We need a robot arm for laser cladding: six axes, floor-standing on its own pedestal, carrying a powder-fed laser head round worn rollers and drums. We sell through dealers who install and service it at repair shops, so one fitter with ordinary tools must be able to look after it. After a bump into an end stop, cheap spares should get it going again. Plan on 300 a year, at a mid-range price. We're a machine-building shop with a few fitters, and there's no money for dies or permanent moulds.

It has to carry 20 kg, head and mount included, and reach 1.7 m to the wrist centre. Customers put stations all round it, so it must turn a full circle. The work sits about a metre off the floor, with the nozzle mostly pointing down. I want at least 140°/s on the three main axes and 300°/s at the wrist, and it should repeat within ±0.1 mm. Keep the bare arm under 270 kg for a light crane, and the foot within 850 mm across. It lives in metal powder and spray, so IP54. The supply is 400 V three-phase from a separate cabinet.

The tool face must be ISO 9409-1-50-4-M6. The bought head weighs about 4.5 kg and is held round a 52 mm barrel. It stands 205 mm above the middle of that grip and 362 mm below, with the fibre coming out of the top. Fibre, powder, gas and water reach it from outside; a snagged hose can pull 200 N and mustn't break anything. The arm also has to know its position after a year switched off.

The designer's answer:

## What the brief turns into

Three cases size the arm: 20 kg held level at full stretch, a drive pushing an end stop at peak torque, and a 200 N hose snag. The 20 kg splits into about 9 kg of head and mount, and 11 kg of accessories near the tool flange.

## Links and reach

The shoulder sits 168 mm ahead of J1 and the upper arm is 780 mm long. The forearm is 760 mm long with a 140 mm offset. Reach is 168 + 780 + √(760² + 140²) = 1,721 mm.

A parallel linkage would bring the elbow motor down to the turret, but it adds pivots and cuts the backward swing. On the estimated masses one reducer can hold the shoulder load, so I choose a plain serial arm with no balancer. The upper arm lies on one side, carried by the reducers' own bearings. The forearm returns to the plane of J1.

A 400 mm pedestal puts the shoulder 904 mm up, near work height. With the nozzle down on work at 1 m, the wrist centre is at 1.68 m and still reaches 1.51 m out.

## Torque, axis by axis

With estimated link masses, J2 stretched level, with the tool pointing straight out, bears 9.81 × (41×0.39 + 39×0.84 + 17×1.34 + 5.6×1.59 + 11×1.67 + 9×1.87) ≈ 1,130 N m. J3 bears 9.81 × (39×0.06 + 17×0.56 + 5.6×0.81 + 11×0.89 + 9×1.09) ≈ 350 N m.

| Axis | Holding load, N m | Motor and total ratio | Rated / peak, N m |
|---|---|---|---|
| J1 | none | 3 kW, 128:1 | 970 / 2,200 |
| J2 | 1,130 | 3 kW, 161:1 | 1,225 / 2,950 |
| J3 | 350 | 1.5 kW, 121:1 | 490 / 1,470 |
| J4 | 50 | 400 W, 72:1 | 62 / 185 |
| J5 | 50 | 400 W, 80:1 | 63 / 137 |
| J6 | 14 | 400 W, 50:1 | 39 / 98 |

At full stretch, links and load turn about J1 with some 185 kg m². Before the motor's own inertia, its peak torque gives 11.9 rad/s² and 170°/s in about 0.25 s. Links and load put a static tilting moment of about 1,340 N m on its reducer, against a rating of 2,450.

J1 to J3 get cycloidal reducers with main bearings. J4 to J6 get strain-wave units with crossed-roller bearings.

## A clear hole through J1

A motor on the J1 axis would block the cables. It stands 112 mm to one side instead, and a 25-tooth pinion drives an 87-tooth gear (module 2) on a hollow reducer. The harness rises through a 54 mm bore. It is clamped at both ends with about 1 m free between, so half a turn twists it by 180° per metre.

## Motors in the wrist

Driving J5 and J6 from the elbow needs nested shafts, which would fill the forearm. I put both motors in the wrist body, where they cost J2 only 1.7 × 9.81 × (1.36 + 1.30) ≈ 44 N m. Belts run under the two side covers. J6 continues through a shaft on the J5 axis and a mitre pair, so no motor lead crosses J5. The controller must correct J6 whenever J5 turns. The wrist leads pass through hollow J4 and lie in a four-turn coil in the forearm tube.

## Hanging the head beside the axis

In line with J6, the head would need 205 mm plus the fibre's bend above its grip. A hollow gooseneck holds it 158 mm to the side, so the nozzle is only 11 + 184 + 362 = 557 mm below the flange. The 9 kg taken at the grip loads J5 with 9 × 9.81 × 0.357 ≈ 32 N m.

## Stopping after a full turn

A fixed J1 stop would cost some of the circle. The stop block therefore slides ±19° in a curved rail before it holds, and the bumper meets it about 1° past ±180°.

At peak torque the bumper takes 2,200 / 0.176 = 12.5 kN. Its 18 mm neck sees 12.5 kN × 30 mm / 573 mm³ ≈ 655 MPa, against about 850 MPa yield for tempered 42CrMo4, of which 750 is guaranteed at this size. J2 and J3 have two pins each. All five pins wear polyurethane buffers, and their necks are meant to bend in a crash before the castings give. A thread in the head lets a fitter draw the bent pin.

## Materials and processes at 300 a year

Weldments would need many jigs and would move when machined; die casting is ruled out. The hollow links are sand castings, with 4 mm of stock on most machined faces and draft on the outside.

| Pieces | Material | Process |
|---|---|---|
| Pedestal | S235 | laser-cut, rolled, welded |
| Base, turret, upper arm | ductile iron | sand cast, milled |
| Elbow housing, wrist body, swinging housing, gooseneck, elbow and wrist covers | A356 | sand cast, milled |
| Forearm tube | A356 | sand cast, turned |
| J4 nose; seal ring, hub, pulleys | 6061-T6 | milled; turned |
| Pinion, centre gear | 16MnCr5 | hobbed, case-hardened |
| Wrist shafts, tool flange | C45 | turned |
| Stop pins, slider | 42CrMo4 | turned, tempered |
| Stop rail | 42CrMo4 | laser-cut, milled, tempered |
| Hose boom | 42CrMo4 | bent, tempered |
| Buffers; gaskets | TPU; mostly NBR | cut from tube; from sheet |
| Cell clamp | PA12 | powder printed |

Iron near the base gives stiffness and strong stop seats. Aluminium from the elbow outward keeps weight off J2.

## Hoses, sealing and memory

Fibre and hoses run outside, held up by a 16 mm boom on the elbow. Its eye lies 314 mm above the lock nut and 161 mm to the side, so a 200 N snag at the worst angle gives 200 × 353 / 244 ≈ 289 MPa at the thread root, against at least 750 MPa yield.

O-rings, lip seals and gaskets close the joints. Two 4 Ah cells keep the encoders' turn count at 0.2 mA. One alone lasts 20,000 h, so they can be changed one at a time.

## Building and servicing

1. Join the J1 reducer, turret and base, then pull in the harness and dress its loop through the open foot.
2. Bolt the base to the pedestal; add the J1 motor, J2 drive and upper arm.
3. Hang the elbow, then slide in J4 as one cartridge with its belt already tensioned.
4. Fit the forearm tube and the bench-built wrist, lay in the leads and close the covers.
5. Fit the flange, gooseneck and head, then zero the axes at their reamed gauge holes.

The connector plate comes out 200 mm on the harness's slack, so a dealer can work on it with the arm bolted down. Four M12 pads on the turret take lifting eyes.

## Check against the brief

| Target | Verdict |
|---|---|
| 20 kg | not shown yet, head and mount included: J2 at 93 % of rating on estimated masses, without the hoses; links and hoses to be weighed, and J2's motor and reducer enlarged if the load tops 1,225 N m |
| 1.7 m reach | met, 1,721 mm |
| Full circle | met by the bare arm, ±180°; slack of the outside hoses to be tested |
| 140 and 300°/s | met by gearing: 165°/s at the slowest main axis, 360°/s at the wrist, with J5's motor at 4,800 of its 5,000 rpm |
| ±0.1 mm | to be tested |
| Arm under 270 kg | 220 to 235 kg estimated; to be weighed |
| Foot within 850 mm | met, 740 mm |
| Work at 1 m | met, nozzle down with the wrist centre 1.51 m out |
| IP54 | to be tested |
| ISO tool face, 52 mm grip | met: 63 mm spigot, four M6 on a 50 mm circle; clamp bored for 52 mm |
| 200 N snag | met in the boom's steel, 289 of 750 MPa; its cast thread, with the lock nut's preload, to be worked out; clips and hoses to be tested |
| A year switched off | met by calculation, over two years |
| 400 V supply | met, with the motors ordered for 400 V |
| No dies | met |
| One fitter, ordinary tools | to be tested |
| Cheap spares after a stop bump | to be tested; pins and buffers are meant to suffer first |
| Mid-range price | not costed; the parts list must be priced at 300 a year before release |

Weak spots still open:
- If 20 kg were hung on top of the head's weight, J2 would be about 5 % over its rating; the manual must say that the head counts.
- The controller's ramps must keep the tilting moments on J1 and J4 within their bearings' ratings. J2's peak torque alone tops J1's, so ramps and brake stops must be worked out before release.
- J4 to J6 have no hard stops. With the head on, soft limits must respect the hoses, and have yet to be set.
- The forearm tube's screws need an offset driver, so one must come with the arm.

## Why the J1 bumper sits so deep

The 27.5 kN or so that bends the J1 bumper's neck right over acts 36 mm below its seat. A seat only 30 mm deep would take about 410 MPa at its mouth, beyond common ductile iron's yield. So the cast bracket is 56 mm thick and the seat 55 mm deep, with a pin to match, which brings that to 27,500 / (25 × 55) × (1 + 6 × 63.5 / 55) ≈ 160 MPa, against 250 MPa yield for the common grade 400-15. The seat must still be gauged after a hard crash.

design.py (build123d, millimetres) builds the pieces and their assembly, and ends with product, the parts list, where each made piece names the folder of its shop programs. Part 1 of 5:

FILE: design.py
"""Six-axis laser cladding arm, 20 kg and 1.7 m, on its pedestal."""

import math
from collections import namedtuple
from functools import cache

from build123d import *


# ---------------------------------------------------------------- axes and pose
J2_X, J2_Z = -168, 504  # shoulder, from the J1 axis on the base's face
UPPER_ARM, J4_OFFSET, FOREARM, FLANGE = 780, 140, 760, 125
J1_POSE, J2_POSE, J3_POSE, J4_POSE, J5_POSE = -8, 52.5, -49, -22, -80  # zero: arm upright, forearm level
J1_RANGE, J2_RANGE, J3_RANGE, J4_RANGE, J5_RANGE, J6_RANGE = (-180, 180), (-145, 65), (-65, 175), (-180, 180), (-135, 135), (-360, 360)

# ---------------------------------------------------------------- shop sizes
STOCK, DRAFT = 4, 1.5  # machining stock and draft of the castings
LEAD_IN, PLAY, WIDE_PLAY = 0.8, 0.06, 0.12  # chamfer of a seat; a pilot's clearance, up to 100 across and beyond
TIGHT, INNER_FIT, OUTER_FIT, JOURNAL_PLAY = 0.08, 0.01, 0.02, 0.02  # interference of a press fit and of a bearing's one tight ring; play in a sliding inner ring
FLOAT, END_PLAY = 0.5, 0.1  # end room of a sliding ring beside a reducer's own bearing, and of a pair of bearings
EDGE_BREAK = 0.4  # chamfer of the cut edges that a hand meets
GASKET, GASKET_SEATED, FOAM, FOAM_SEATED = 1, 0.8, 3, 2
CORD, GROOVE_W, GROOVE_H = 2, 1.35, 0.775  # O-rings, and their face grooves in cords
PITCH = {3: 0.5, 4: 0.7, 5: 0.8, 6: 1, 8: 1.25, 10: 1.5, 12: 1.75, 16: 2}
CLEAR = {3: 3.4, 4: 4.5, 5: 5.5, 6: 6.6, 8: 9, 10: 11, 12: 13.5, 16: 18}
CAP_HEAD = {3: (5.5, 2.5), 4: (7, 3), 5: (8.5, 4), 6: (10, 5), 8: (13, 6), 10: (16, 8), 12: (18, 10), 16: (24, 14)}  # across, key
FINE = 1.5  # pitch of grease plugs and plug couplings
GREASE_WAY, MASTER_D, MASTER_L = 6, 5, 8  # a drilled grease passage; a mastering hole, one on each side of a joint for a two-pin gauge
LINK_DOWEL, OUTPUT_DOWEL = (8, 20), (5, 14)
DIAMOND_LAND, DIAMOND_ANGLE = 0.3, 30  # a diamond dowel's lands as a share of its diameter, and the slope of its flats
DIAMOND_OVER, DIAMOND_PLAY = 0.02, 0.02  # its p6 shank is pressed in, and its f7 head slides
DOWEL_POSITION = 0.015  # the zone that the axes of paired round dowel holes lie in
DRILL_POINT, REAM_SPARE = 140, 0.5

# ---------------------------------------------------------------- bought units
Servo = namedtuple("Servo", "frame body notch flange length brake cap_d cap_l pilot pilot_h pcd screw shaft shaft_l shoulder key key_h key_l end socket")
LARGE = Servo(130, 124, 43, 14, 190, 55, 88, 38, 110, 6, 145, 8, 22, 55, 10, 6, 2.5, 32, 6, 38)
MEDIUM = LARGE._replace(length=160, cap_l=36, socket=12)  # under the elbow cover
SMALL = Servo(60, 60, 20, 7, 118, 38, 56, 32, 50, 3, 70, 5, 14, 30, 5, 5, 2, 18, 5, 3)
POWER_PLUG, ENCODER_PLUG = (34, 28, 62), (26, 22, 52)  # across, coupling thread, reach
ENCODER_NECK, ENCODER_SCREW_U = (58, 42), -11  # reach and width of a large encoder cap's neck; its screw
SOCKET_BACK, ENCODER_SOCKET, SMALL_SOCKET_Y = 21, 34, 21  # power socket ahead of the brake; encoder socket's length; offset on a small motor

Cycloid = namedtuple("Cycloid", "od flange pcd n screw spigot spigot_h body_h carrier out_h out_pcd out_n out_screw stem ratio")
J2_UNIT = Cycloid(221, 22, 206, 16, 8, 186, 11, 60, 160, 71, 124, 12, 12, 27, 161)  # compact size 125
J3_UNIT = Cycloid(183, 18, 171, 16, 6, 156, 10, 42, 130, 51, 100, 10, 10, 30, 121)  # compact size 60
SLEEVE_D, SLEEVE_L, INPUT_SEAT = 40, 54, 50  # an input gear's keyed sleeve, and the seat of its end screw

Wave = namedtuple("Wave", "od flange pcd n screw body depth out_z in_z bore shaft out_d out_pcd out_n out_screw in_d in_pcd in_screw")
WAVE_32 = Wave(147, 11, 132, 12, 5, 115, 32.5, 25, 39.5, 36, 44, 97, 72, 12, 5, 54, 45, 4)
WAVE_25 = Wave(115, 9, 102, 12, 4, 90, 27.5, 22, 33.5, 29, 35, 76, 54, 8, 4, 42, 35.5, 3)
WAVE_PILOT, UNIT_GAP = 2.5, 0.4  # depth of an output's pilot; gap between a unit's parts
J1_RATIO, J4_RATIO, J5_RATIO, J6_RATIO = 36.75, 50, 80, 50

BUMPER_D, BUMPER_L, BUMPER_SHANK, BUMPER_IN, PLUG_L = 28, 46, 25, 30, 10
StopPin = namedtuple("StopPin", "neck seat buffer puller")  # neck diameter, length in its seat, its buffer's diameter, thread for a puller
TURRET_PIN = StopPin(18, 55, BUMPER_D, 8)  # J1's bumper
SHOULDER_PIN, ELBOW_PIN = StopPin(22, 55, 40, 10), StopPin(17, 75, 35, 8)
PIN_COLLAR, PIN_HEAD, PIN_FILLET, BUFFER_STRETCH = 6, 2, 1.5, 0.5
EYE_THREAD, EYE_SHANK, EYE_COLLAR, EYE_RING = 12, 18, 30, (30, 54)  # swivel eye bolt M12
PLUG_IN, PLUG_TAIL, SMALL_SOCKET_H, SMALL_PLUG_H, PLUG_GRIP = 10, 40, 8, 10, 0.02  # a plug's engagement and its tail; a small motor's socket and plug
SMALL_PLUG_SIZES, TRUNK_PLUG_SIZES = ((20, 16), (21, 11)), ((36, 26), (37, 16))  # power and signal; neither enters the other's socket
ENTRY_SIZE, ENTRY_H, ENTRY_CUTOUT, ENTRY_SCREWS, TRUNK_PITCH = (98, 58), 17, (65, 36), (83, 32), 30  # split cable entry frame, size 10
LEAD_GRIP, LEAD_GRIP_SCREWS, LINER_PITCH = (58, 30), 44, 10  # one-grommet frame for the wrist's leads, and their pitch in it and in the liner
HOOD_SIZE, HOUSING_FLANGE, HOUSING_H, INSERT_L, HOOD_H, HOOD_GLAND = (43, 94), (43, 113), 27, 14, 62, 20
CLIP_REACH, CLIP_RISE, CLIP_T, NECK_CLIP_Z = 27, 20.3, 2.2, -76

# ---------------------------------------------------------------- pedestal
PEDESTAL_D, PEDESTAL_TOP = 640, 20
PEDESTAL_H, SHELL_D, SHELL_T = 400, 636, 6  # height and wall
FOOT_OD, FOOT_ID, FOOT_T, ANCHOR_PCD = 740, 590, 12, 692

# ---------------------------------------------------------------- base, heights from its face
BASE_FOOT, BASE_FOOT_T, BASE_BOLTS, BOLT_SEAT = 300, 22, 250, 27
CONE_R, NECK_R, CONE_H, BASE_H, BASE_WALL, DECK_Z = 142, 127, 135, 184, 10, 160
BOX_X, BOX_W, BOX_H = 232, 172, 157
NOTCH_D, NOTCH_IN, NOTCH_H = 32, 4, 8  # pry notches under two edges of the foot
DOWEL_AT, FOOT_RING, FOOT_CORD, EARTH_Z = (125, -90), 276, 4, 60
REAR_WINDOW, REAR_Z, PLATE_SIZE, PLATE_T, PLATE_SCREWS = (124, 102), 82, (164, 144), 10, (152, 128)
HOOD_Y, HOOD_SCREWS, HOOD_CUTOUT = 36, (32, 103), (36, 86)  # size 16B heavy connectors
PANEL_X, PANEL_Y, PANEL_SIZE, PANEL_T, PANEL_SCREWS, PANEL_WINDOW = 191, 87, (74, 134), 10, (62, 112), (50, 106)
BOARD_SIZE, BOARD_T, BOARD_V, BOARD_SCREWS, STANDOFF, STUD = (46, 38), 1.6, -30, (38, 30), 8, 5
BOARD_PLUGS = 11, -11  # places along the board of the cells' plugs and of the encoders' plug
CELL_D, CELL_L, CELL_U, CELL_V, CELL_PLAY, CLAMP_SIZE, CLAMP_H = 18.5, 50.5, 12, 22, 0.4, (47, 55), 20.5
STOP_X, RAIL_Z, RAIL_SIZE, RAIL_U, RAIL_T, RAIL_SCREWS = 186, 152, (96, 168), -4, 20, ((-41, 45), (33, 20), (26, 58))
STOP_TRAVEL, STOP_POSE = 19, -16  # about the J1 axis
SLIDER_D, SLIDER_POST, SHOE_L, SHOE_W, SHOE_T, SLIDE_GAP = 28, 26, 80, 44, 11, 0.15
STOP_BLOCK_D, STOP_BLOCK_H, SLIDER_IN = 86, 62, 54
J1_DRAIN, J1_DRAIN_R, J1_MASTER, J1_DOWEL = 100, 46, 140, 20  # angles from +x; the drain starts under the reducer at that radius

# ---------------------------------------------------------------- J1 and turret
CARRIER_Z, CARRIER_D, CARRIER_PCD, CARRIER_N = 180, 190, 150, 9
CASE_Z, CASE_D, CASE_PCD, CASE_N, CASE_SPIGOT, CASE_SPIGOT_H = 204, 244, 226, 18, 206, 10
TURRET_Z, RING_R, RING_Z, DRUM_R, DRUM_Z = 263, 141, 280, 135, 344
LUG_R, LUG_W, LUG_H, LUG_TIP, J1_BUMPER_R, BRACKET_R, BRACKET_W = 155, 28, 30, 12, 176, 194, 48
LIFT_PAD, LIFT_X, LIFT_Y, LIFT_THREAD = 32, 82, 138, 24  # four seats for M12 eye bolts, DIN 580 or swivelling
CHAMBER_R, CHAMBER_Z = 122, (290, 332)  # gear chamber
MODULE, PINION_N, GEAR_N, BACKLASH, GEAR_Z, GEAR_W = 2, 25, 87, 0.1, 310, 18
GEAR_PCD, GEAR_PILOT, GEAR_BORE = 104, 80, 66
J1_BEARING, J1_BEARING_Z, J1_SEAL, J1_SEAL_Z, HUB_R, HUB_Z = (80, 100, 10), 329, (60, 80, 8), 341, 60, 365
TUBE_D, TUBE_BORE, TUBE_COLLAR, TUBE_FOOT, TUBE_TOP = 60, 54, 68, 146, 352
BUSH_T, BUSH_SEATED, BUSH_SQUEEZE, BUSH_GRIP, BUSH_SLIT = 12, 10.5, 0.6, 0.5, 0.3  # oversize in its seat, undersize of its holes
GRIP_L, GRIP_IN, GRIP_SPIGOT, GRIP_BODY, GRIP_HEAD, GRIP_HEAD_L, GRIP_SEAT, GRIP_PCD, GRIP_CAP_T = 72, 12, 70, 74, 84, 20, 62, 73, 3  # harness collar
CLAMP_RING_L, CLAMP_POST, CLAMP_STUD, FUNNEL_D, FUNNEL_R = 20, 70, 8, 88, 15  # the lower clamp on the connector plate; the tube's mouth
HARNESS_R, HARNESS = 16, [(253, 12), (355, 7), (186, 12), (309, 7), (115, 14), (47, 10)]  # angle in the bush and size: J1's leads, J2's leads, two trunks; power, then signal
LOOP_PATH = [(193, 69, 68), (187, 121, 84), (5, 103, 116), (12, 86, 62), (-37, 112, 62), (-115, 54, 64)]  # turn, angle and radius of each bend of the harness's loop
LOOP_LAY = 240  # its leads are laid round each other by this angle, so that all are about as long
MOTOR_ANGLE, PAD_W, PAD_Z, BOSS_R, BOSS_Z, PLUG_Z = -74.5, 138, (362, 385), 41, 292, 317
GEAR_CENTRES = MODULE * (PINION_N + GEAR_N) / 2
MOTOR_X, MOTOR_Y = GEAR_CENTRES * math.cos(math.radians(MOTOR_ANGLE)), GEAR_CENTRES * math.sin(math.radians(MOTOR_ANGLE))
SHOULDER_R, SHOULDER_RIM_Y, J2_MOTOR_Y, WEB_Y, J2_SEAT_Y = 122, -22, -12, (-4, 14), 62
J2_SEAL, J2_STOP_R, J2_BUMPER_R, J2_BUMPERS, FIN_H = (40, 62, 7), 146, 138, (8, 252), 46
EAR_R, EAR_ROOT, EAR_TIP = 163, 45, 20  # reach and half widths of the stop pins' ears
RATING_PLATE, RATING_PLATE_T, RATING_PLATE_Z = (70, 18), 1, 82
J2_INLET, J2_MASTER_D = (180, 30), 10  # angle and y of the grease inlet in the shoulder's rim
COLUMN = [(-262, 440), (-226, 374, 30), (-131, 335), (-131, 320), (-49, 320), (-49, 500), (-168, 520)]
COLUMN_POCKET = [(-170, 372, 4), (-118, 352, 8), (-64, 352, 8), (-64, 418, 4), (-110, 382, 60)]

# ---------------------------------------------------------------- upper arm, x along it
ARM_FACE, ARM_Y, ARM_BACK, ARM_WALL, ARM_EDGE = 130, (136, 222), 224, 7, 14
ARM_HUBS, ARM_HALF = (108, 98), (68, 60, 65)  # hub radii; half widths at shoulder, waist and elbow
ARM_HOLES, ARM_HOLE_D = (256, 568), 56
ARM_RECESS, ARM_FLOOR, ARM_MOUTH, ARM_COVER_D, ARM_COVER_T, ARM_COVER_PCD = 3, 150, 160, 190, 8, 176
ARM_RIB, ARM_EARTH_X, ARM_MASTER_Y = (40, 168), -30, 160  # thickness and reach of the rib behind the shoulder stop
J2_BLOCK, J2_BLOCK_H, J2_BLOCK_R = (50, 36), 50, 139  # the shoulder stop, cast on
ARC_R, ARC_H, ARC_ANGLES, ARC_SCREWS = (95, 127), 40, (-15, 52), (-6, 18)  # angles from the arm's middle line
ARC_DOWELS, ARC_DOWEL, ARC_PAD, ARC_BOSS_W, ARC_BOSS_Y = (6, 28), (12, 40), (-66, 36), 30, 158  # its dowels; the edges of its pad, and the boss behind it
ARC_DOWEL_OVER = 0.015  # m6, ISO 8734: pressed into the arm, and shut in by the stop's blind holes

# ---------------------------------------------------------------- elbow, from the J3 axis; the forearm points to -x
ELBOW_FRONT, ELBOW_REAR, ELBOW_TOP, ELBOW_HALF, ELBOW_R, ELBOW_EDGE = -165, 45, 270, 86, 105, 22
ELBOW_WALL, FRONT_WALL, REAR_WALL = 8, 26, 15
J3_SEAT_Y, J3_MOTOR_Y, J3_SEAL, J3_STOP_R, J3_BUMPERS = 82, -89, (30, 47, 7), 111, (147, 180)
PIN_BOSS_W, PIN_BOSS_H = 54, ELBOW_PIN.seat + 11  # one boss round both stop pins' seats
J3_BEARING, J3_BEARING_Y, J3_INLET, J3_INLET_R = (30, 47, 9), 54, (-56.25, 64), 58  # the grease inlet's angle and y in the hub's rim, and where it meets the reducer
RIB_X, RIB_Z, RIB_Y, SIDE_PAD, SIDE_HOLE = (-97, -25), 283, 46, (-85, 176), (27, 170)
ELBOW_ENTRY = (-88, 165)
ELBOW_SLACK = 115  # straight run of each trunk out of the arm along the J3 axis, before it loops back to that entry
FRONT_OPENING = [(-56, 0), (56, 0), (56, 92, 14), (34, 112, 14), (-34, 112, 14), (-56, 92, 14)]  # from the J4 axis
LID_Z, LID_SIZE, LID_H, LID_WALL, LID_SCREWS, LID_WINDOW, LID_SEAT = 186, (166, 160), 25, 5, (142, 128), (120, 124), 10
LOBE_ANGLE, LOBE_U, LOBE_R, CABLE_HOLE_U = 139, 102, 84, 130
COVER_H, COVER_R, COVER_SHOULDER, COVER_END_R, COVER_WALL = 211, 102, (97, 172), 66, 5
FLUTES, FLUTE_R, FLUTE_DEPTH, FLUTE_TILT = (67.5, 112.5, 157.5), 24, 10, 20
POST_R, POST_D, POST_L, POST_SEAT = 80, 12, 163, 172
JUNCTION, JUNCTION_X, JUNCTION_Z, JUNCTION_SCREWS = (84, 112, 18), -22, 100, 56
TRAY_T, TRAY_BEND, TRAY_W, TRAY_FRONT, TRAY_SCREWS, TRAY_SCREW_Z = 3, 3, 60, -120, 40, 117  # the junction block's bracket
TRAY_NOTCH, TRAY_NOTCH_R = 26, 6  # the wrist's leads are laid into it from above
EARTH_CORNER, ELBOW_EARTH_AT = 32, (49, 51)  # a corner of the lid's window is filled for the earth screw
PORT_ROWS, TRUNK_PORT = (21, -21), 38  # J3, J4 and the power trunk next to the lid; J5, J6 and the signal trunk behind them
LEAD_PORTS = (-45, -7, -7, -45), (-26, 12, -26, 12)  # places in their rows of the power and the encoder sockets of J3 to J6

# ---------------------------------------------------------------- belt drives, along the shaft from a motor's flange
BELT_PITCH, BELT_W, BELT_BACK, BELT_LAND = 5, 9, 1.168, 0.572
BELT_TOOTH = [(0.6, 1.95), (1.25, 1.3), (1.5, 0)]
PULLEY_N, J4_PULLEY_N, GROOVE_D, GROOVE_DEPTH, PULLEY_RIM, PULLEY_FLANGE = 36, 52, 3.2, 2.2, 2.4, 1.5
TEETH_Z, RING_RECESS, CAP_T = (20.5, 31), 5, 2
J4_BELT, J5_BELT, J6_BELT = 75, 108, 134  # teeth
J4_CENTRES, J5_CENTRES, J6_CENTRES = 76.44, 180, 245
MOTOR_PLATE, MOTOR_PLATE_T, EAR_Y, EAR_W, TENSION = 62, 5, 43, 24, 4

# ---------------------------------------------------------------- J4 and forearm, forward from the J3 axis
NOSE_Z, NOSE_R, NOSE_TAB_T, J4_SEAT = (165, 203), 86, 22, 194
NOSE_TAB = [(-70, 0), (70, 0), (70, 100, 12), (44, 124, 12), (-44, 124, 12), (-70, 100, 12)]
TAB_SCREWS = [(-51, 107), (51, 107)]
RING_D, RING_FRONT, RING_PCD, RING_N, J4_SEAL = 168, 238, 157, 16, (110, 130, 12)
HUB_FLANGE, HUB_WEB, HUB_POCKET = 248, 10, 88
LINER_D, LINER_BORE, LINER_FLANGE, LINER_PCD, LINER_L = 34, 28, 56, 46, 100
TUBE_Z, FORE_D, FORE_BORE, FORE_FLANGE, FORE_FLANGE_T, FORE_PCD, FORE_PILOT, FORE_PILOT_H = (260, 458), 102, 86, 157, 13, 134, 100, 4
FORE_BUSH_SEAT, WRIST_LEAD, WRIST_LEAD_PITCH = 92, 6, (20, 56)
COIL_R, COIL_TURNS, COIL_RUN = 34, 4, 0.3  # the wrist's leads lie in a preformed coil in the tube, which tapers over that share at each end
J4_MOTOR_Z = J4_SEAT - WAVE_32.in_z + RING_RECESS - PULLEY_FLANGE - TEETH_Z[1]
SPACER_L = NOSE_Z[0] - J4_MOTOR_Z - MOTOR_PLATE_T

# ---------------------------------------------------------------- wrist, from its centre; x runs back to the elbow
WRIST_R, WRIST_L, WRIST_HALF, WRIST_WALL, FORK_HALF, FORK_X = 76, 220, 98, 8, 60, 138
WRIST_NECK = FOREARM - TUBE_Z[1]
FORK_SEAT, WRIST_MOTOR_Y, WRIST_ROOM_X = 69, 87.5, 280
WRIST_PAD, WRIST_PAD_X, WRIST_PAD_H, CLIP_Y = (38, 116), 211, 3, -41
OVAL_H, OVAL_FACE_R, OVAL_PANEL, OVAL_WALL, OVAL_SCREW_R, OVAL_SEAT = 30.5, 54, 1.5, 4.5, 69, 7
SWING_R, SWING_NOSE, SWING_BOSS, SWING_CORE, SWING_BORE, SWING_WEB = 57, 92, 45, 72, 68, 43
SWING_DRAIN_Z = -50
J5_FACE = FORK_SEAT + WAVE_25.flange - WAVE_25.out_z
TRUNNION_Y, TRUNNION_D, TRUNNION_T, TRUNNION_PCD, TRUNNION_END = 50, 88, 7, 79, 92.5
PIVOT_BEARING, PIVOT_Y, BEVEL_BEARING, BEVEL_Y = (50, 72, 12), 71, (15, 32, 9), 50
PIVOT_SEAL, SIDE_Y, BEVEL_SEAL, TRUNNION_NOSE = (55, 72, 8), 62, (20, 32, 7), 42
MITRE_M, MITRE_N, MITRE_FACE, MITRE_BACK, MITRE_SEAT, MITRE_BORE, SHIM, COLLAR_D = 1.5, 26, 8, 38.5, 22, 12, 0.5, 20
MITRE_KEY, MITRE_KEY_Z, PULLEY_KEY_Z = (4, 1.5, 12), 30.5, 105.5  # width, height above the shaft, length; middles
STUB_D, STUB_T = 48, 6.5

# ---------------------------------------------------------------- tool, down the J6 axis
ISO_PCD, ISO_SPIGOT, ISO_RECESS, ISO_DEPTH = 50, 63, 31.5, 6  # ISO 9409-1-50-4-M6
ISO_PLAY = 0.02  # the spigot is this much under size, give or take as much, and so within the standard's h8
TOOL_FLANGE_D, ADAPTER_D, ADAPTER_T, ADAPTER_PCD, ADAPTER_PILOT = 82, 100, 11, 84, 36
NECK_W, NECK_CORNER, NECK_CORE, NECK_BEND, NECK_DROP, NECK_REACH, NECK_FLANGE_T, NECK_PCD = 60, 17, 42, 58, 184, 88, 9, 50
NECK_SCREWS, NECK_SIDE_R, NECK_SIDE_ANGLES, MOUNT_DOWELS = (60, 120, 240, 300), 67, (-48, -74), 44  # angles of the flange's screws; spare threads round the bend; pitch of the head mount's dowels
DISC_D, DISC_T, HEAD_X = 170, 10, 158
SADDLE_W, SADDLE_H, SADDLE_SCREW_Y, HEAD_D, CLAMP_GAP, CLAMP_CAP = 84, 56, 34, 52, 1, 35
HEAD_TOP, FIBRE_Z, SPLITTER_Z, BARREL_Z, NOZZLE_Z, HEAD_TIP = 205, 150, -46, -72, -305, 362
FEED_ANGLES, FEED_R, FEED_LEAN, FEED_L, WATER_PORTS, PORT_L = (20, 110, 200, 290), 21, 8, 122, ((22, 245, -205), (29, 335, -322)), 14
INLETS = (155, SPLITTER_Z), (65, -58)  # angle and height of the powder and the shielding gas inlet
BOOM_D, BOOM_IN, BOOM_THREAD = 16, 24, 43
BOOM_PATH = [("FEED", 50), ("BEND", 28, 40), ("FEED", 294), ("TURN", -90), ("BEND", 180, 40), ("FEED", 12), ("BEND", 90, 40), ("FEED", 24)]  # its closed eye
BUNDLE_D, TIE_AT, TIE_TILT = 32, (-280, 60, 386), 41  # the two bundles are tied together above the forearm
WRAP_TIES, WRAP_TIE_TAIL = [((-636, 92, -40), (20, 7, 4)), ((-571, 107, -21), (20, 3, 8)), ((-538, 110, -4), (20, 1, 12))], 12  # place and axis of three ties on the lower bundle's wrap


# ================================================================ planes, outlines and holes
def top(z, x=0, y=0):
    return Plane((x, y, z), (1, 0, 0), (0, 0, 1))


def under(z, x=0, y=0):
    return Plane((x, y, z), (1, 0, 0), (0, 0, -1))


def near(y, x=0, z=0):
    return Plane((x, y, z), (1, 0, 0), (0, -1, 0))


def far(y, x=0, z=0):
    return Plane((x, y, z), (1, 0, 0), (0, 1, 0))


def front(x, z=0):
    return Plane((x, 0, z), (0, -1, 0), (-1, 0, 0))


def rear(x, z=0):
    return Plane((x, 0, z), (0, 1, 0), (1, 0, 0))


def polar(r, angle):
    return r * math.cos(math.radians(angle)), r * math.sin(math.radians(angle))


def radial(r, angle, z):
    return Plane((*polar(r, angle), z), (0, 0, 1), (*polar(1, angle), 0))


def spoke(r, angle, y, x=0, z=0):
    """As radial, but about an axis along y; the angle runs from +x toward +z."""
    u, v = polar(1, angle)
    return Plane((x + r * u, y, z + r * v), (0, 1, 0), (u, 0, v))


def ring(pcd, count, start=0):
    return [polar(pcd / 2, start + 360 * k / count) for k in range(count)]


def grid(size, u=0, v=0):
    return [(u + a * size[0] / 2, v + b * size[1] / 2) for a, b in ((-1, -1), (1, -1), (1, 1), (-1, 1))]


def rounded(size, radius, u=0, v=0):
    return [(*corner, radius) for corner in grid(size, u, v)]


def corners(points):
    """Start, middle and end of each corner (u, v, r) of an outline: r rounds it, -r chamfers it."""
    out = []
    for before, point, after in zip(points[-1:] + points[:-1], points, points[1:] + points[:1]):
        p, r = Vector(point[:2]), point[2] if len(point) > 2 else 0
        u, v = (Vector(before[:2]) - p).normalized(), (Vector(after[:2]) - p).normalized()
        half = math.radians(u.get_angle(v)) / 2
        back = r / math.tan(half) if r > 0 else -r
        out.append((p + u * back, p + (u + v).normalized() * (r / math.sin(half) - r) if r > 0 else None, p + v * back))
    return out


def outline(points, plane=Plane.XY):
    """A sketch on the plane through these corners."""
    bends = corners(points)
    with BuildSketch(plane) as sketch:
        with BuildLine():
            for (start, middle, end), following in zip(bends, bends[1:] + bends[:1]):
                if middle:
                    ThreePointArc(start, middle, end)
                elif (end - start).length > 1e-6:
                    Line(start, end)
                if (following[0] - end).length > 1e-6:
                    Line(end, following[0])
        make_face()
    return sketch.sketch


def disc(d, plane=Plane.XY):
    with BuildSketch(plane) as sketch:
        Circle(d / 2)
    return sketch.sketch


def turned(profile, plane=Plane.XY):
    """Revolves the half section (r, z) about the plane's normal."""
    with BuildPart() as solid:
        revolve(outline(profile, Plane(plane.origin, plane.x_dir, -plane.y_dir)), Axis(plane.origin, plane.z_dir))
    return solid.part


def drafted(sketch, plane, above, below=0, draft=DRAFT):
    """A prism that tapers away from the parting plane, on which the sketch lies."""
    face = sketch.face() if sketch.face().normal_at().dot(plane.z_dir) > 0 else -sketch.face()
    with BuildPart() as solid:
        if above:
            extrude(face, amount=above, taper=draft)
        if below:
            add(Solid.extrude_taper(face, plane.z_dir * below, draft).mirror(plane))
    return solid.part


# kind: drill, ream, tap, bore (a seat with a lead-in) and recess go down from the plane; a sink has its floor on it
Holes = namedtuple("Holes", "kind plane spots d depth pitch cored", defaults=(0, 0))
MIDDLE = [(0, 0)]


def tapped(plane, spots, d, depth, pitch=0):
    return Holes("tap", plane, spots, d, depth, pitch or PITCH[d])


def tapped_through(plane, spots, d, wall, pitch=0):
    return tapped(plane, spots, d, wall + 2 * (pitch or PITCH[d]), pitch)


def cleared(plane, spots, screw, wall):
    return Holes("drill", plane, spots, CLEAR[screw], wall + 1)


def seat(plane, d, depth, cored=0):
    return Holes("bore", plane, MIDDLE, d, depth, cored=cored)


def pilot_r(d):
    """Radius of a pilot that slides into a bore of d."""
    return (d - (PLAY if d <= 100 else WIDE_PLAY)) / 2


def dowelled(plane, spots, d, length):
    """Holes for dowels that stand half in this face."""
    return Holes("ream", plane, spots, d, length / 2 + 1)


def mastering(plane):
    return Holes("ream", plane, MIDDLE, MASTER_D, MASTER_L)


def grease_port(plane, depth=0):
    """A plug's thread, and the passage that goes on from it to that depth."""
    return [tapped(plane, MIDDLE, 12, 16, FINE), *[Holes("drill", plane, MIDDLE, GREASE_WAY, depth)] * bool(depth)]


def earth_point(plane, spots=MIDDLE):
    """A bare spot face and its thread."""
    return [Holes("sink", plane, spots, 14, 3), tapped(plane, spots, 4, 6.5)]


def bearing_seats(bore, outside, _, tight):
    """Radii of a bearing's journal and of its housing: one ring is tight, and the other slides (H7 or g6)."""
    return ((bore + INNER_FIT) / 2, outside / 2) if tight == "inner" else ((bore - JOURNAL_PLAY) / 2, (outside - OUTER_FIT) / 2)


def o_ring_groove(bore, face, cord=CORD):
    return turned(grid((GROOVE_W * cord, GROOVE_H * cord), (bore + cord) / 2, -GROOVE_H * cord / 2), face)


def hole_tools(*patterns):
    """The metal that these hole patterns take out."""
    tools = []
    for h in patterns:
        r, core = h.d / 2, (h.d - h.pitch) / 2
        point = core / math.tan(math.radians(DRILL_POINT / 2))
        pilot = h.depth + 3 * h.pitch
        side = {
            "drill": [(0, 0), (r, 0), (r, -h.depth), (0, -h.depth - point)],
            "ream": [(0, 2), (r, 2), (r, -h.depth), (r - 0.1, -h.depth), (r - 0.1, -h.depth - REAM_SPARE), (0, -h.depth - REAM_SPARE - point)],
            "tap": [(0, 2), (r, 2), (r, -h.depth), (core, -h.depth), (core, -pilot), (0, -pilot - point)],
            "bore": [(0, 0), (r + LEAD_IN, 0), (r, -LEAD_IN), (r, -h.depth), (0, -h.depth)],
            "recess": [(0, 0), (r, 0), (r, -h.depth), (0, -h.depth)],
            "sink": [(0, h.depth), (r, h.depth), (r, 0), (0, 0)],
        }[h.kind]
        tool = turned(side)
        tools += [h.plane.location * Pos(u, v) * tool for u, v in h.spots]
    return tools


def plain_holes(plane, spots, d, depth):
    return Holes("recess", plane, spots, d, depth)


def keyway(bore, width, height):
    """Sketch of a hub's keyway toward +x, for a key that stands that high above the shaft."""
    return outline(grid((bore / 2 + height + 0.3, width), (bore / 2 + height + 0.3) / 2))


def involute_wheel(teeth, plane):
    """Sketch of a spur wheel with a tooth toward +x."""
    pitch_r, alpha = MODULE * teeth / 2, math.radians(20)
    base_r, root_r, tip_r = pitch_r * math.cos(alpha), pitch_r - 1.25 * MODULE, pitch_r + MODULE

    def half(r):
        phi = math.acos(min(base_r / r, 1))
        return math.degrees((math.pi * MODULE / 2 - BACKLASH) / (2 * pitch_r) + math.tan(alpha) - alpha - math.tan(phi) + phi)

    with BuildLine() as tooth:
        for side in (-1, 1):
            ThreePointArc(*[polar(r, side * half(r)) for r in (root_r, pitch_r, tip_r)])
        ThreePointArc(*[polar(tip_r, side * half(tip_r)) for side in (-1, 0, 1)])
        Line(polar(root_r, half(root_r)), polar(root_r, 360 / teeth - half(root_r)))
    with BuildSketch(plane) as wheel:
        add(Face(Wire([edge.rotate(Axis.Z, 360 * k / teeth) for k in range(teeth) for edge in tooth.edges()])))
    return wheel.sketch


# ================================================================ pedestal
BASE_BOLT_SPOTS = grid((BASE_BOLTS, BASE_BOLTS))
BASE_DOWEL_SPOTS = [DOWEL_AT, (-DOWEL_AT[0], -DOWEL_AT[1])]
TOP_HOLES = [tapped_through(top(PEDESTAL_TOP), BASE_BOLT_SPOTS, 16, PEDESTAL_TOP), Holes("ream", top(PEDESTAL_TOP), BASE_DOWEL_SPOTS, 10, 13)]
ANCHOR_HOLES = plain_holes(top(FOOT_T), ring(ANCHOR_PCD, 8, 22.5), 22, FOOT_T)
SHELL_H = PEDESTAL_H - PEDESTAL_TOP - FOOT_T


def make_pedestal_foot():
    with BuildPart() as foot:
        with BuildSketch():
            Circle(FOOT_OD / 2)
            Circle(FOOT_ID / 2, mode=Mode.SUBTRACT)
        extrude(amount=FOOT_T)
        add(hole_tools(ANCHOR_HOLES), mode=Mode.SUBTRACT)
        chamfer(foot.faces().sort_by(Axis.Z)[-1].edges().filter_by(lambda e: abs(2 * e.radius - FOOT_ID) > 1), EDGE_BREAK)
    return foot.part


def make_pedestal_shell():
    with BuildPart() as shell:
        with BuildSketch():
            Circle(SHELL_D / 2)
            Circle(SHELL_D / 2 - SHELL_T, mode=Mode.SUBTRACT)
        extrude(amount=SHELL_H)
    return shell.part


def make_pedestal_top():
    with BuildPart() as plate:
        extrude(disc(PEDESTAL_D), amount=PEDESTAL_TOP)
        chamfer(plate.edges().filter_by(GeomType.CIRCLE), EDGE_BREAK)
        add(hole_tools(*TOP_HOLES), mode=Mode.SUBTRACT)
    return plate.part


# ================================================================ base
PLATE_SPOTS = grid(PLATE_SCREWS) + [(-PLATE_SCREWS[0] / 2, 0), (PLATE_SCREWS[0] / 2, 0)]
BOLT_SEATS = Holes("sink", top(BOLT_SEAT), BASE_BOLT_SPOTS, 34, 30)
CARRIER_SEATS = Holes("sink", under(DECK_Z + 2), ring(CARRIER_PCD, CARRIER_N), 20, 4)
RAIL_SPOTS = [(x, side * y) for x, y in RAIL_SCREWS for side in (-1, 1)]
BOX_ROOM, BOX_ROOM_Z, RAIL_SEAT_X = (BOX_W - 32, RAIL_Z - 32), RAIL_Z / 2 - 4, NECK_R + 4
BASE_EARTH = earth_point(far(-BOX_ROOM[0] / 2 - 2, PANEL_X, EARTH_Z))  # opposite the battery panel
DECK_MIDDLE, J1_DOWEL_SPOT = (DECK_Z + CARRIER_Z) / 2, polar(CARRIER_PCD / 2, J1_DOWEL)
J1_DRAIN_PLUG = radial(NECK_R + 0.5, J1_DRAIN, DECK_MIDDLE)
BASE_HOLES = [
    BOLT_SEATS,
    CARRIER_SEATS,
    cleared(under(0), BASE_BOLT_SPOTS, 16, BOLT_SEAT),
    Holes("ream", under(0), [(x, -y) for x, y in BASE_DOWEL_SPOTS], 10, 15),
    plain_holes(under(0), ring(BASE_FOOT + NOTCH_D - 2 * NOTCH_IN, 2, 90), NOTCH_D, NOTCH_H),
    seat(top(BASE_H), CARRIER_D, BASE_H - CARRIER_Z),
    seat(top(CARRIER_Z), TUBE_D, CARRIER_Z - DECK_Z + 1, cored=TUBE_D - 2 * STOCK),
    cleared(top(CARRIER_Z), ring(CARRIER_PCD, CARRIER_N), 12, CARRIER_Z - DECK_Z),
    dowelled(top(CARRIER_Z), [J1_DOWEL_SPOT], *LINK_DOWEL),
    Holes("drill", top(CARRIER_Z), [polar(J1_DRAIN_R, J1_DRAIN)], GREASE_WAY, CARRIER_Z - DECK_MIDDLE + GREASE_WAY / 3),
    tapped(top(RAIL_Z, STOP_X), RAIL_SPOTS, 8, 10.5),
    tapped(rear(BOX_X, REAR_Z), PLATE_SPOTS, 5, 9),
    tapped(far(PANEL_Y, PANEL_X, REAR_Z), grid(PANEL_SCREWS), 5, 9),
    *BASE_EARTH,
    *grease_port(J1_DRAIN_PLUG, NECK_R - J1_DRAIN_R + 1),
    mastering(radial(NECK_R + 0.5, J1_MASTER, DECK_MIDDLE)),
]


@cache
def base_body():
    """The base as it leaves the sand, with its stock; the parting lies under the foot."""
    parting = top(-STOCK)
    with BuildPart() as body:
        add(drafted(outline(rounded((BASE_FOOT + 1, BASE_FOOT + 1), 25), parting), parting, BASE_FOOT_T + STOCK))
        fillet(body.faces().sort_by(Axis.Z)[-1].edges(), 4)
        add(turned([(0, 0), (CONE_R + 6, 0), (CONE_R + 6, BASE_FOOT_T - 1), (CONE_R, BASE_FOOT_T + 3, 8), (NECK_R + 1.5, CONE_H, 200), (NECK_R, BASE_H + STOCK), (0, BASE_H + STOCK)]))
        for x, y in BASE_BOLT_SPOTS:
            add(turned([(0, 0), (22, 0), (20, BOLT_SEAT + 3, 2), (0, BOLT_SEAT + 3)], top(0, x, y)))
        box = drafted(outline(rounded((BOX_X + 6 - 60, BOX_W + 2), 5, (BOX_X + 6 + 60) / 2), parting), parting, BOX_H + STOCK, draft=1)
        add(box.fillet(4, box.faces().sort_by(Axis.Z)[-1].edges()))
        add(drafted(outline(rounded((PANEL_SIZE[0] + 5, 30), 4, PANEL_X + 1, PANEL_Y - 9), parting), parting, BOX_H, draft=1))  # pad of the battery panel
    return body.part


@cache
def base_room():
    """The base's core: cone, box, windows and the bore of the cable tube."""
    with BuildPart() as room:
        bore = TUBE_D / 2 - STOCK
        add(turned([(0, -2 * STOCK), (CONE_R - BASE_WALL, -2 * STOCK), (CONE_R - BASE_WALL - 0.2, BASE_FOOT_T), (NECK_R + 1.5 - BASE_WALL, CONE_H), (NECK_R - BASE_WALL, DECK_Z, 14), (bore, DECK_Z), (bore, BASE_H + 2 * STOCK), (0, BASE_H + 2 * STOCK)]))
        extrude(outline(rounded(BOX_ROOM, 10), rear(90, BOX_ROOM_Z)), amount=BOX_X - 104)
        extrude(outline(rounded(REAR_WINDOW, 10), rear(BOX_X - 20, REAR_Z)), amount=20 + 2 * STOCK, dir=(1, 0, 0))
        extrude(outline(rounded(PANEL_WINDOW, 6), far(PANEL_Y - 22, PANEL_X, REAR_Z)), amount=22 + 2 * STOCK, dir=(0, 1, 0))
    return room.part


def make_base():
    with BuildPart() as base:
        add(base_body())
        add(base_room(), mode=Mode.SUBTRACT)
        for face in (under(0), top(BASE_H), rear(BOX_X)):
            split(bisect_by=face, keep=Keep.BOTTOM)
        extrude(outline(grid((BOX_X, 2 * BOX_W)), top(RAIL_Z, RAIL_SEAT_X + BOX_X / 2)), amount=2 * STOCK, mode=Mode.SUBTRACT)
        extrude(outline(grid((PANEL_SIZE[0] + 6, 3 * BOX_H)), far(PANEL_Y, PANEL_X + 1)), amount=2 * STOCK, mode=Mode.SUBTRACT)
        add([o_ring_groove(FOOT_RING, under(0), FOOT_CORD), *hole_tools(*BASE_HOLES)], mode=Mode.SUBTRACT)
    return base.part


HOOD_SPOTS = grid(HOOD_SCREWS, -HOOD_Y) + grid(HOOD_SCREWS, HOOD_Y)
HOOD_CUTOUTS = [rounded(HOOD_CUTOUT, 3, u) for u in (-HOOD_Y, HOOD_Y)]
PLATE_OUTLINE, PLATE_EARTH, CLAMP_POST_SPOTS = rounded(PLATE_SIZE, 5), tapped(under(0), [(-11, 45)], 4, 6.5), ring(GRIP_PCD, 2, 90)
PLATE_HOLES = [cleared(top(PLATE_T), PLATE_SPOTS + CLAMP_POST_SPOTS, 5, PLATE_T), tapped(top(PLATE_T), HOOD_SPOTS, 4, 6.5), PLATE_EARTH]  # blind threads keep it tight


def make_connector_plate():
    with BuildPart() as plate:
        extrude(outline(PLATE_OUTLINE), amount=PLATE_T)
        for cutout in HOOD_CUTOUTS:
            extrude(outline(cutout), amount=PLATE_T, mode=Mode.SUBTRACT)
        add(hole_tools(*PLATE_HOLES), mode=Mode.SUBTRACT)
    return plate.part


def gasket(outer, inner, spots):
    with BuildPart() as sheet:
        extrude(outline(outer), amount=GASKET)
        extrude(outline(inner), amount=GASKET, mode=Mode.SUBTRACT)
        add(hole_tools(plain_holes(top(GASKET), spots, CLEAR[5], GASKET)), mode=Mode.SUBTRACT)
    return sheet.part


PLATE_GASKET = PLATE_OUTLINE, rounded((REAR_WINDOW[0] + 4, REAR_WINDOW[1] + 10), 6), PLATE_SPOTS


def make_plate_gasket():
    return gasket(*PLATE_GASKET)


BOARD_SPOTS, CELL_CLAMP_SPOTS = grid(BOARD_SCREWS, 0, BOARD_V), [(0, CELL_V - 10), (0, CELL_V + 10)]
PANEL_OUTLINE = rounded(PANEL_SIZE, 5)
PANEL_HOLES = [cleared(under(0), grid(PANEL_SCREWS), 5, PANEL_T), tapped(under(0), [(u, -v) for u, v in BOARD_SPOTS + CELL_CLAMP_SPOTS], 3, STUD + 1)]  # blind threads keep it tight
PANEL_GASKET = PANEL_OUTLINE, rounded(PANEL_WINDOW, 3), grid(PANEL_SCREWS)


def make_battery_panel():
    with BuildPart() as panel:
        extrude(outline(PANEL_OUTLINE), amount=PANEL_T)
        add(hole_tools(*PANEL_HOLES), mode=Mode.SUBTRACT)
    return panel.part


def make_panel_gasket():
    return gasket(*PANEL_GASKET)


def make_cell_clamp():
    """An insulating saddle over both cells; its web and walls stand on the panel."""
    r = (CELL_D + CELL_PLAY) / 2
    with BuildPart() as clamp:
        extrude(outline(rounded(CLAMP_SIZE, 3)), amount=CLAMP_H)
        fillet(clamp.faces().sort_by(Axis.Z)[-1].edges(), 1.5)
        for u in (-CELL_U, CELL_U):
            extrude(outline(rounded((2 * r, 4 * r), r, u), near(0)), amount=(CELL_L + CELL_PLAY) / 2, both=True, mode=Mode.SUBTRACT)
            extrude(outline(rounded((4, CELL_D + 4), 2, u), near(0)), amount=CLAMP_SIZE[1], mode=Mode.SUBTRACT)  # way of the lead
        add(hole_tools(plain_holes(top(CLAMP_H, 0, -CELL_V), CELL_CLAMP_SPOTS, CLEAR[3], CLAMP_H)), mode=Mode.SUBTRACT)
    return clamp.part


def make_battery_board():
    with BuildPart() as board:
        extrude(outline(grid(BOARD_SIZE)), amount=BOARD_T)
        add(hole_tools(plain_holes(top(BOARD_T), grid(BOARD_SCREWS), 3.2, BOARD_T)), mode=Mode.SUBTRACT)
    return board.part


RAIL_OUTLINE = rounded(RAIL_SIZE, 6, RAIL_U)
RAIL_SLOT, RAIL_RECESS, RAIL_RECESS_H = SLIDER_D + 2 * SLIDE_GAP, SHOE_W + 1, SHOE_T + 2 * SLIDE_GAP
SLOT_END, RECESS_END = STOP_TRAVEL - math.degrees(SLIDE_GAP / STOP_X), 32
RAIL_SEATS = Holes("sink", top(RAIL_T - 8.5), RAIL_SPOTS, 14, 8.5)
RAIL_HOLES = [RAIL_SEATS, cleared(RAIL_SEATS.plane, RAIL_SPOTS, 8, RAIL_T - 8.5)]


def rail_way(width, end):
    """A slot that curves about the J1 axis, to that angle on each side."""
    with BuildSketch() as way:
        SlotArc(Edge.make_three_point_arc(*[Vector(polar(STOP_X, angle)) - Vector(STOP_X, 0) for angle in (-end, 0, end)]), width)
    return way.sketch


def make_stop_rail():
    """The J1 stop block slides in it, so that the turret gets a full turn before it is stopped; both bear J1's peak torque, 12.5 kN at the block.
    The recess is open at both ends, and the shoe sweeps powder out of it."""
    with BuildPart() as rail:
        extrude(outline(RAIL_OUTLINE), amount=RAIL_T)
        extrude(rail_way(RAIL_SLOT, SLOT_END), amount=RAIL_T, dir=(0, 0, 1), mode=Mode.SUBTRACT)
        extrude(rail_way(RAIL_RECESS, RECESS_END), amount=RAIL_RECESS_H, dir=(0, 0, 1), mode=Mode.SUBTRACT)
        add(hole_tools(*RAIL_HOLES), mode=Mode.SUBTRACT)
    return rail.part


SLIDER_NECK, POST_FIT = RAIL_T + SLIDE_GAP, (SLIDER_POST + TIGHT) / 2
SLIDER = [(0, 0), (SHOE_L / 2, 0, -0.5), (SHOE_L / 2, SHOE_T, -0.3), (SLIDER_D / 2, SHOE_T, 0.5), (SLIDER_D / 2, SLIDER_NECK),
          (POST_FIT, SLIDER_NECK, 0.5), (POST_FIT, SLIDER_NECK + SLIDER_IN, -1), (0, SLIDER_NECK + SLIDER_IN)]
STOP_BLOCK = [(0, SLIDER_IN + 2), (SLIDER_POST / 2, SLIDER_IN + 2), (SLIDER_POST / 2, 0, -0.5), (STOP_BLOCK_D / 2 - 2, 0, 6), (STOP_BLOCK_D / 2, 14), (STOP_BLOCK_D / 2, STOP_BLOCK_H, 2), (0, STOP_BLOCK_H)]


def make_stop_slider():
    """Its post is knurled into the block; its long shoe, phosphated and greased, keeps it from cocking under the bumper's push."""
    with BuildPart() as slider:
        add(turned(SLIDER))
        extrude(rail_way(SHOE_W, STOP_TRAVEL), amount=SLIDER_NECK + SLIDER_IN, dir=(0, 0, 1), mode=Mode.INTERSECT)
    return slider.part


def make_stop_block():
    return turned(STOP_BLOCK)


BUMPER_FIT = (BUMPER_SHANK + TIGHT / 2) / 2


def bumper_seats(plane, spots, shank):
    return Holes("ream", plane, spots, BUMPER_SHANK, shank + 1)

def pin_blank(pin):
    """The shank is tight next to the collar; in a deeper seat, its tail is a close sliding fit."""
    tail, head = (BUMPER_SHANK - JOURNAL_PLAY) / 2, pin.neck / 2 + PIN_FILLET
    end = [(tail, -pin.seat, -1), (tail, -BUMPER_IN), (BUMPER_FIT, -BUMPER_IN)] if pin.seat > BUMPER_IN else [(BUMPER_FIT, -pin.seat, -1)]
    return [(0, -pin.seat), *end, (BUMPER_FIT, 0), (BUMPER_D / 2, 0, -0.3), (BUMPER_D / 2, PIN_COLLAR, -0.3),
            (head, PIN_COLLAR), (head, BUMPER_L, -1), (0, BUMPER_L)]


def puller_thread(pin):
    return tapped(top(BUMPER_L), MIDDLE, pin.puller, 12)


BUFFER_L = BUMPER_L - PIN_COLLAR - PIN_HEAD


def stop_pin(pin):
    """Its neck stands the drive's peak torque. A crash bends the neck before the seat yields, and the pin is then drawn and renewed."""
    with BuildPart() as steel:
        add(turned(pin_blank(pin)))
        add(turned(rounded((BUMPER_D, BUFFER_L), PIN_FILLET, (pin.neck + BUMPER_D) / 2, PIN_COLLAR + BUFFER_L / 2)), mode=Mode.SUBTRACT)
        add(hole_tools(puller_thread(pin)), mode=Mode.SUBTRACT)
    return steel.part


def buffer(pin):
    """A polyurethane sleeve, 90 Shore A, stretched over the pin's head on to its neck."""
    return tube(pin.neck - BUFFER_STRETCH, pin.buffer, 0, BUFFER_L)


def make_bumper():
    return stop_pin(TURRET_PIN)


def make_shoulder_pin():
    return stop_pin(SHOULDER_PIN)


def make_elbow_pin():
    return stop_pin(ELBOW_PIN)


def make_turret_buffer():
    return buffer(TURRET_PIN)


def make_shoulder_buffer():
    return buffer(SHOULDER_PIN)


def make_elbow_buffer():
    return buffer(ELBOW_PIN)


# ================================================================ J1 and turret
CABLE_TUBE = [(TUBE_BORE / 2, TUBE_FOOT - CARRIER_Z, -1), ((TUBE_D + TIGHT) / 2, TUBE_FOOT - CARRIER_Z, -1), ((TUBE_D + TIGHT) / 2, 0), (TUBE_COLLAR / 2, 0, -0.3), (TUBE_COLLAR / 2, 5, -0.3),
              (TUBE_D / 2, 5), (TUBE_D / 2, TUBE_TOP - CARRIER_Z - 4), (TUBE_D / 2 - 1.2, TUBE_TOP - CARRIER_Z), (TUBE_BORE / 2, TUBE_TOP - CARRIER_Z, -1)]


def make_cable_tube():
    return turned(CABLE_TUBE)


GRIP_FIT, GRIP_FLOOR, GRIP_SPOTS = (GRIP_SPIGOT + TIGHT) / 2, GRIP_L - BUSH_SEATED, ring(GRIP_PCD, 4, 45)
HARNESS_COLLAR = [(TUBE_D / 2, 0, -0.8), (GRIP_FIT, 0, -0.8), (GRIP_FIT, GRIP_IN), (GRIP_BODY / 2, GRIP_IN, -0.3), (GRIP_BODY / 2, GRIP_L - GRIP_HEAD_L - 3), (GRIP_HEAD / 2, GRIP_L - GRIP_HEAD_L),
                  (GRIP_HEAD / 2, GRIP_L, -0.5), (GRIP_SEAT / 2, GRIP_L, -0.8), (GRIP_SEAT / 2, GRIP_FLOOR), (TUBE_BORE / 2, GRIP_FLOOR, -0.5), (TUBE_BORE / 2, GRIP_IN, -0.5), (TUBE_D / 2, GRIP_IN)]
GRIP_THREADS = tapped(top(GRIP_L), GRIP_SPOTS, 4, 11)


def make_harness_collar():
    """The harness's upper clamp, pressed into the turret."""
    with BuildPart() as collar:
        add(turned(HARNESS_COLLAR))
        add(hole_tools(GRIP_THREADS), mode=Mode.SUBTRACT)
    return collar.part


CLAMP_RING_FLOOR = CLAMP_RING_L - BUSH_SEATED
HARNESS_RING = [(TUBE_BORE / 2, 0, 3), (GRIP_HEAD / 2, 0, -0.5), (GRIP_HEAD / 2, CLAMP_RING_L, -0.5), (GRIP_SEAT / 2, CLAMP_RING_L, -0.8), (GRIP_SEAT / 2, CLAMP_RING_FLOOR), (TUBE_BORE / 2, CLAMP_RING_FLOOR, -0.5)]
HARNESS_RING_HOLES = [tapped(top(CLAMP_RING_L), GRIP_SPOTS, 4, 11), tapped(under(0), CLAMP_POST_SPOTS, 5, CLAMP_STUD + 2)]


def make_harness_ring():
    """The harness's lower clamp. It stands on two posts behind the connector plate, and comes out through the window with it."""
    with BuildPart() as clamp:
        add(turned(HARNESS_RING))
        add(hole_tools(*HARNESS_RING_HOLES), mode=Mode.SUBTRACT)
    return clamp.part


FUNNEL_L = GRIP_IN + FUNNEL_R + 1
CABLE_FUNNEL = [(TUBE_D / 2, 0, -0.8), (FUNNEL_D / 2, 0, -0.8), (FUNNEL_D / 2, FUNNEL_L, 1), (TUBE_BORE / 2, FUNNEL_L, FUNNEL_R), (TUBE_BORE / 2, GRIP_IN, -0.5), (TUBE_D / 2, GRIP_IN)]


def make_cable_funnel():
    """Pressed on the cable tube's foot, so that the harness's loop slides over no edge."""
    return turned(CABLE_FUNNEL)


def make_harness_cap():
    """Squeezes a bush in its seat, so that it grips the leads."""
    with BuildPart() as cap:
        extrude(disc(GRIP_HEAD), amount=GRIP_CAP_T)
        Hole(TUBE_BORE / 2)
        add(hole_tools(plain_holes(top(GRIP_CAP_T), GRIP_SPOTS, CLEAR[4], GRIP_CAP_T)), mode=Mode.SUBTRACT)
    return cap.part


def rubber_bush(seat_d, leads):
    """Each hole is slit to the rim, so that a lead goes in with its plugs on."""
    with BuildPart() as bush:
        with BuildSketch():
            Circle((seat_d + BUSH_SQUEEZE) / 2)
            for x, y, d in leads:
                with Locations(Pos(x, y) * Rot(0, 0, math.degrees(math.atan2(y, x)))):
                    Circle((d - BUSH_GRIP) / 2, mode=Mode.SUBTRACT)
                    Rectangle(seat_d / 2, BUSH_SLIT, align=(Align.MIN, Align.CENTER), mode=Mode.SUBTRACT)
        extrude(amount=BUSH_T)
    return bush.part


def make_cable_bush():
    """Grips the harness, and keeps powder and spray out of the tube and the base."""
    return rubber_bush(GRIP_SEAT, [(*polar(HARNESS_R, angle), d) for angle, d in HARNESS])


GEAR_JOURNAL, TURRET_HOUSING = bearing_seats(*J1_BEARING, "inner")
GEAR_TIP, GEAR_SHOULDER, GEAR_HUB = MODULE * (GEAR_N + 2) / 2, J1_BEARING_Z - GEAR_Z, J1_BEARING_Z + J1_BEARING[2] - GEAR_Z
CENTRE_GEAR = [(GEAR_BORE / 2, 4.5), (GEAR_PILOT / 2, 4.5, 0.5), (GEAR_PILOT / 2, 0, -0.5), (GEAR_TIP, 0), (GEAR_TIP, GEAR_W), (J1_BEARING[0] / 2 + 3, GEAR_W), (J1_BEARING[0] / 2 + 3, GEAR_SHOULDER),
               (GEAR_JOURNAL, GEAR_SHOULDER, 0.5), (GEAR_JOURNAL, GEAR_HUB, -0.8), (GEAR_BORE / 2, GEAR_HUB, -0.5)]
GEAR_SEATS = Holes("sink", top(GEAR_W - 7), ring(GEAR_PCD, 6), 11, 7)
GEAR_HOLES = [GEAR_SEATS, cleared(GEAR_SEATS.plane, GEAR_SEATS.spots, 6, GEAR_W - 7)]


def make_centre_gear():
    with BuildPart() as gear:
        extrude(involute_wheel(GEAR_N, Plane.XY), amount=GEAR_W, dir=(0, 0, 1))
        extrude(disc(GEAR_PCD), amount=GEAR_W, mode=Mode.SUBTRACT)
        add(turned([(min(r, GEAR_PCD / 2), *rest) for r, *rest in CENTRE_GEAR]))
        add(hole_tools(*GEAR_HOLES), mode=Mode.SUBTRACT)
    return gear.part


PINION_L, PINION_W, PINION_TIP, PINION_SEAT = PAD_Z[1] - LARGE.shoulder - GEAR_Z + 2, GEAR_W + 3, MODULE * (PINION_N + 2) / 2, 10
PINION = [(LARGE.shaft / 2, 0, -0.5), (SLEEVE_D / 2, 0, -1), (SLEEVE_D / 2, PINION_L - PINION_W), (PINION_TIP, PINION_L - PINION_W), (PINION_TIP, PINION_L), (16, PINION_L, -0.5),
          (16, PINION_L - PINION_SEAT), (LARGE.shaft / 2, PINION_L - PINION_SEAT)]
PINION_WASHER = [(CLEAR[6] / 2, 0), (15, 0, -0.3), (15, 3, -0.3), (CLEAR[6] / 2, 3)]


def make_pinion():
    with BuildPart() as pinion:
        extrude(involute_wheel(PINION_N, top(PINION_L - PINION_W)), amount=PINION_W, dir=(0, 0, 1))
        extrude(disc(SLEEVE_D), amount=PINION_L, mode=Mode.SUBTRACT)
        add(turned([(min(r, SLEEVE_D / 2), *rest) for r, *rest in PINION[:2] + PINION[4:]]))
        extrude(keyway(LARGE.shaft, LARGE.key, LARGE.key_h), amount=PINION_L, mode=Mode.SUBTRACT)
    return pinion.part


def make_pinion_washer():
    return turned(PINION_WASHER)


LARGE_SPOTS = ring(LARGE.pcd, 4, 45)
J2_BUMPER_SPOTS = [polar(J2_BUMPER_R, -a) for a in J2_BUMPERS]
J1_PLUGS = [near(MOTOR_Y - BOSS_R - 3, MOTOR_X, PLUG_Z), radial(DRUM_R, 90, PLUG_Z - 10)]
J2_PLUG, SHOULDER_FACE_R = spoke(SHOULDER_R, *J2_INLET, J2_X, J2_Z), SHOULDER_R + FIN_H
LIFT_Z, LIFT_SPOTS = TURRET_Z + LIFT_PAD / 2, ring(2 * LIFT_X, 2)
LIFT_HOLES = [holes for plane in (near(-LIFT_Y, 0, LIFT_Z), far(LIFT_Y, 0, LIFT_Z))
              for holes in (Holes("sink", plane, LIFT_SPOTS, 1.5 * LIFT_PAD, STOCK), tapped(plane, LIFT_SPOTS, EYE_THREAD, LIFT_THREAD))]
TURRET_HOLES = [
    seat(under(TURRET_Z), CASE_SPIGOT, CASE_SPIGOT_H + 1, cored=CASE_SPIGOT - 2 * STOCK),
    Holes("sink", under(J1_BEARING_Z), MIDDLE, J1_BEARING[1] + 16, STOCK + 1, cored=GEAR_BORE),
    seat(under(J1_BEARING_Z), 2 * TURRET_HOUSING, J1_BEARING[2] + FLOAT, cored=GEAR_BORE),
    Holes("recess", under(J1_BEARING_Z + J1_BEARING[2]), MIDDLE, J1_BEARING[1] - 6, J1_SEAL_Z - J1_BEARING_Z - J1_BEARING[2], cored=GEAR_BORE),
    seat(under(J1_SEAL_Z), J1_SEAL[1], J1_SEAL[2], cored=GEAR_BORE),
    Holes("recess", under(J1_SEAL_Z + J1_SEAL[2]), MIDDLE, GRIP_SPIGOT, HUB_Z + STOCK - J1_SEAL_Z - J1_SEAL[2], cored=GEAR_BORE),
    Holes("sink", top(HUB_Z), MIDDLE, GRIP_BODY + 4, STOCK, cored=GEAR_BORE),
    seat(top(HUB_Z), GRIP_SPIGOT, GRIP_IN),
    tapped(under(TURRET_Z), ring(CASE_PCD, CASE_N, 10), 8, 19),
    bumper_seats(under(TURRET_Z), [(-J1_BUMPER_R, 0)], TURRET_PIN.seat + 2),
    seat(top(PAD_Z[1], MOTOR_X, MOTOR_Y), LARGE.pilot, LARGE.pilot_h + 1, cored=2 * BOSS_R - 18),
    tapped(top(PAD_Z[1], MOTOR_X, MOTOR_Y), LARGE_SPOTS, 8, 14),
    seat(near(J2_MOTOR_Y, J2_X, J2_Z), LARGE.pilot, LARGE.pilot_h + 1, cored=J2_SEAL[1] - 12),
    tapped(near(J2_MOTOR_Y, J2_X, J2_Z), LARGE_SPOTS, 8, 14),
    seat(far(J2_SEAT_Y, J2_X, J2_Z), J2_UNIT.spigot, J2_UNIT.spigot_h + 1, cored=J2_UNIT.spigot - 14),
    Holes("sink", far(WEB_Y[1] - 1, J2_X, J2_Z), MIDDLE, J2_SEAL[1] + 10, 2, cored=J2_SEAL[1] - 12),
    seat(far(WEB_Y[1] - 1, J2_X, J2_Z), J2_SEAL[1], J2_SEAL[2], cored=J2_SEAL[1] - 12),
    tapped(far(J2_SEAT_Y, J2_X, J2_Z), ring(J2_UNIT.pcd, J2_UNIT.n), J2_UNIT.screw, 16),
    bumper_seats(far(J2_SEAT_Y, J2_X, J2_Z), J2_BUMPER_SPOTS, SHOULDER_PIN.seat),
    Holes("ream", far(J2_SEAT_Y, J2_X, J2_Z + J2_STOP_R), MIDDLE, J2_MASTER_D, 12),  # in the fin; at J2's zero a pin slides into it from the shoulder stop
    *[holes for plane in J1_PLUGS for holes in grease_port(plane)],
    *grease_port(J2_PLUG, SHOULDER_R - J2_UNIT.spigot / 2 + 10),
    mastering(radial(RING_R, J1_MASTER, (TURRET_Z + RING_Z) / 2)),
]
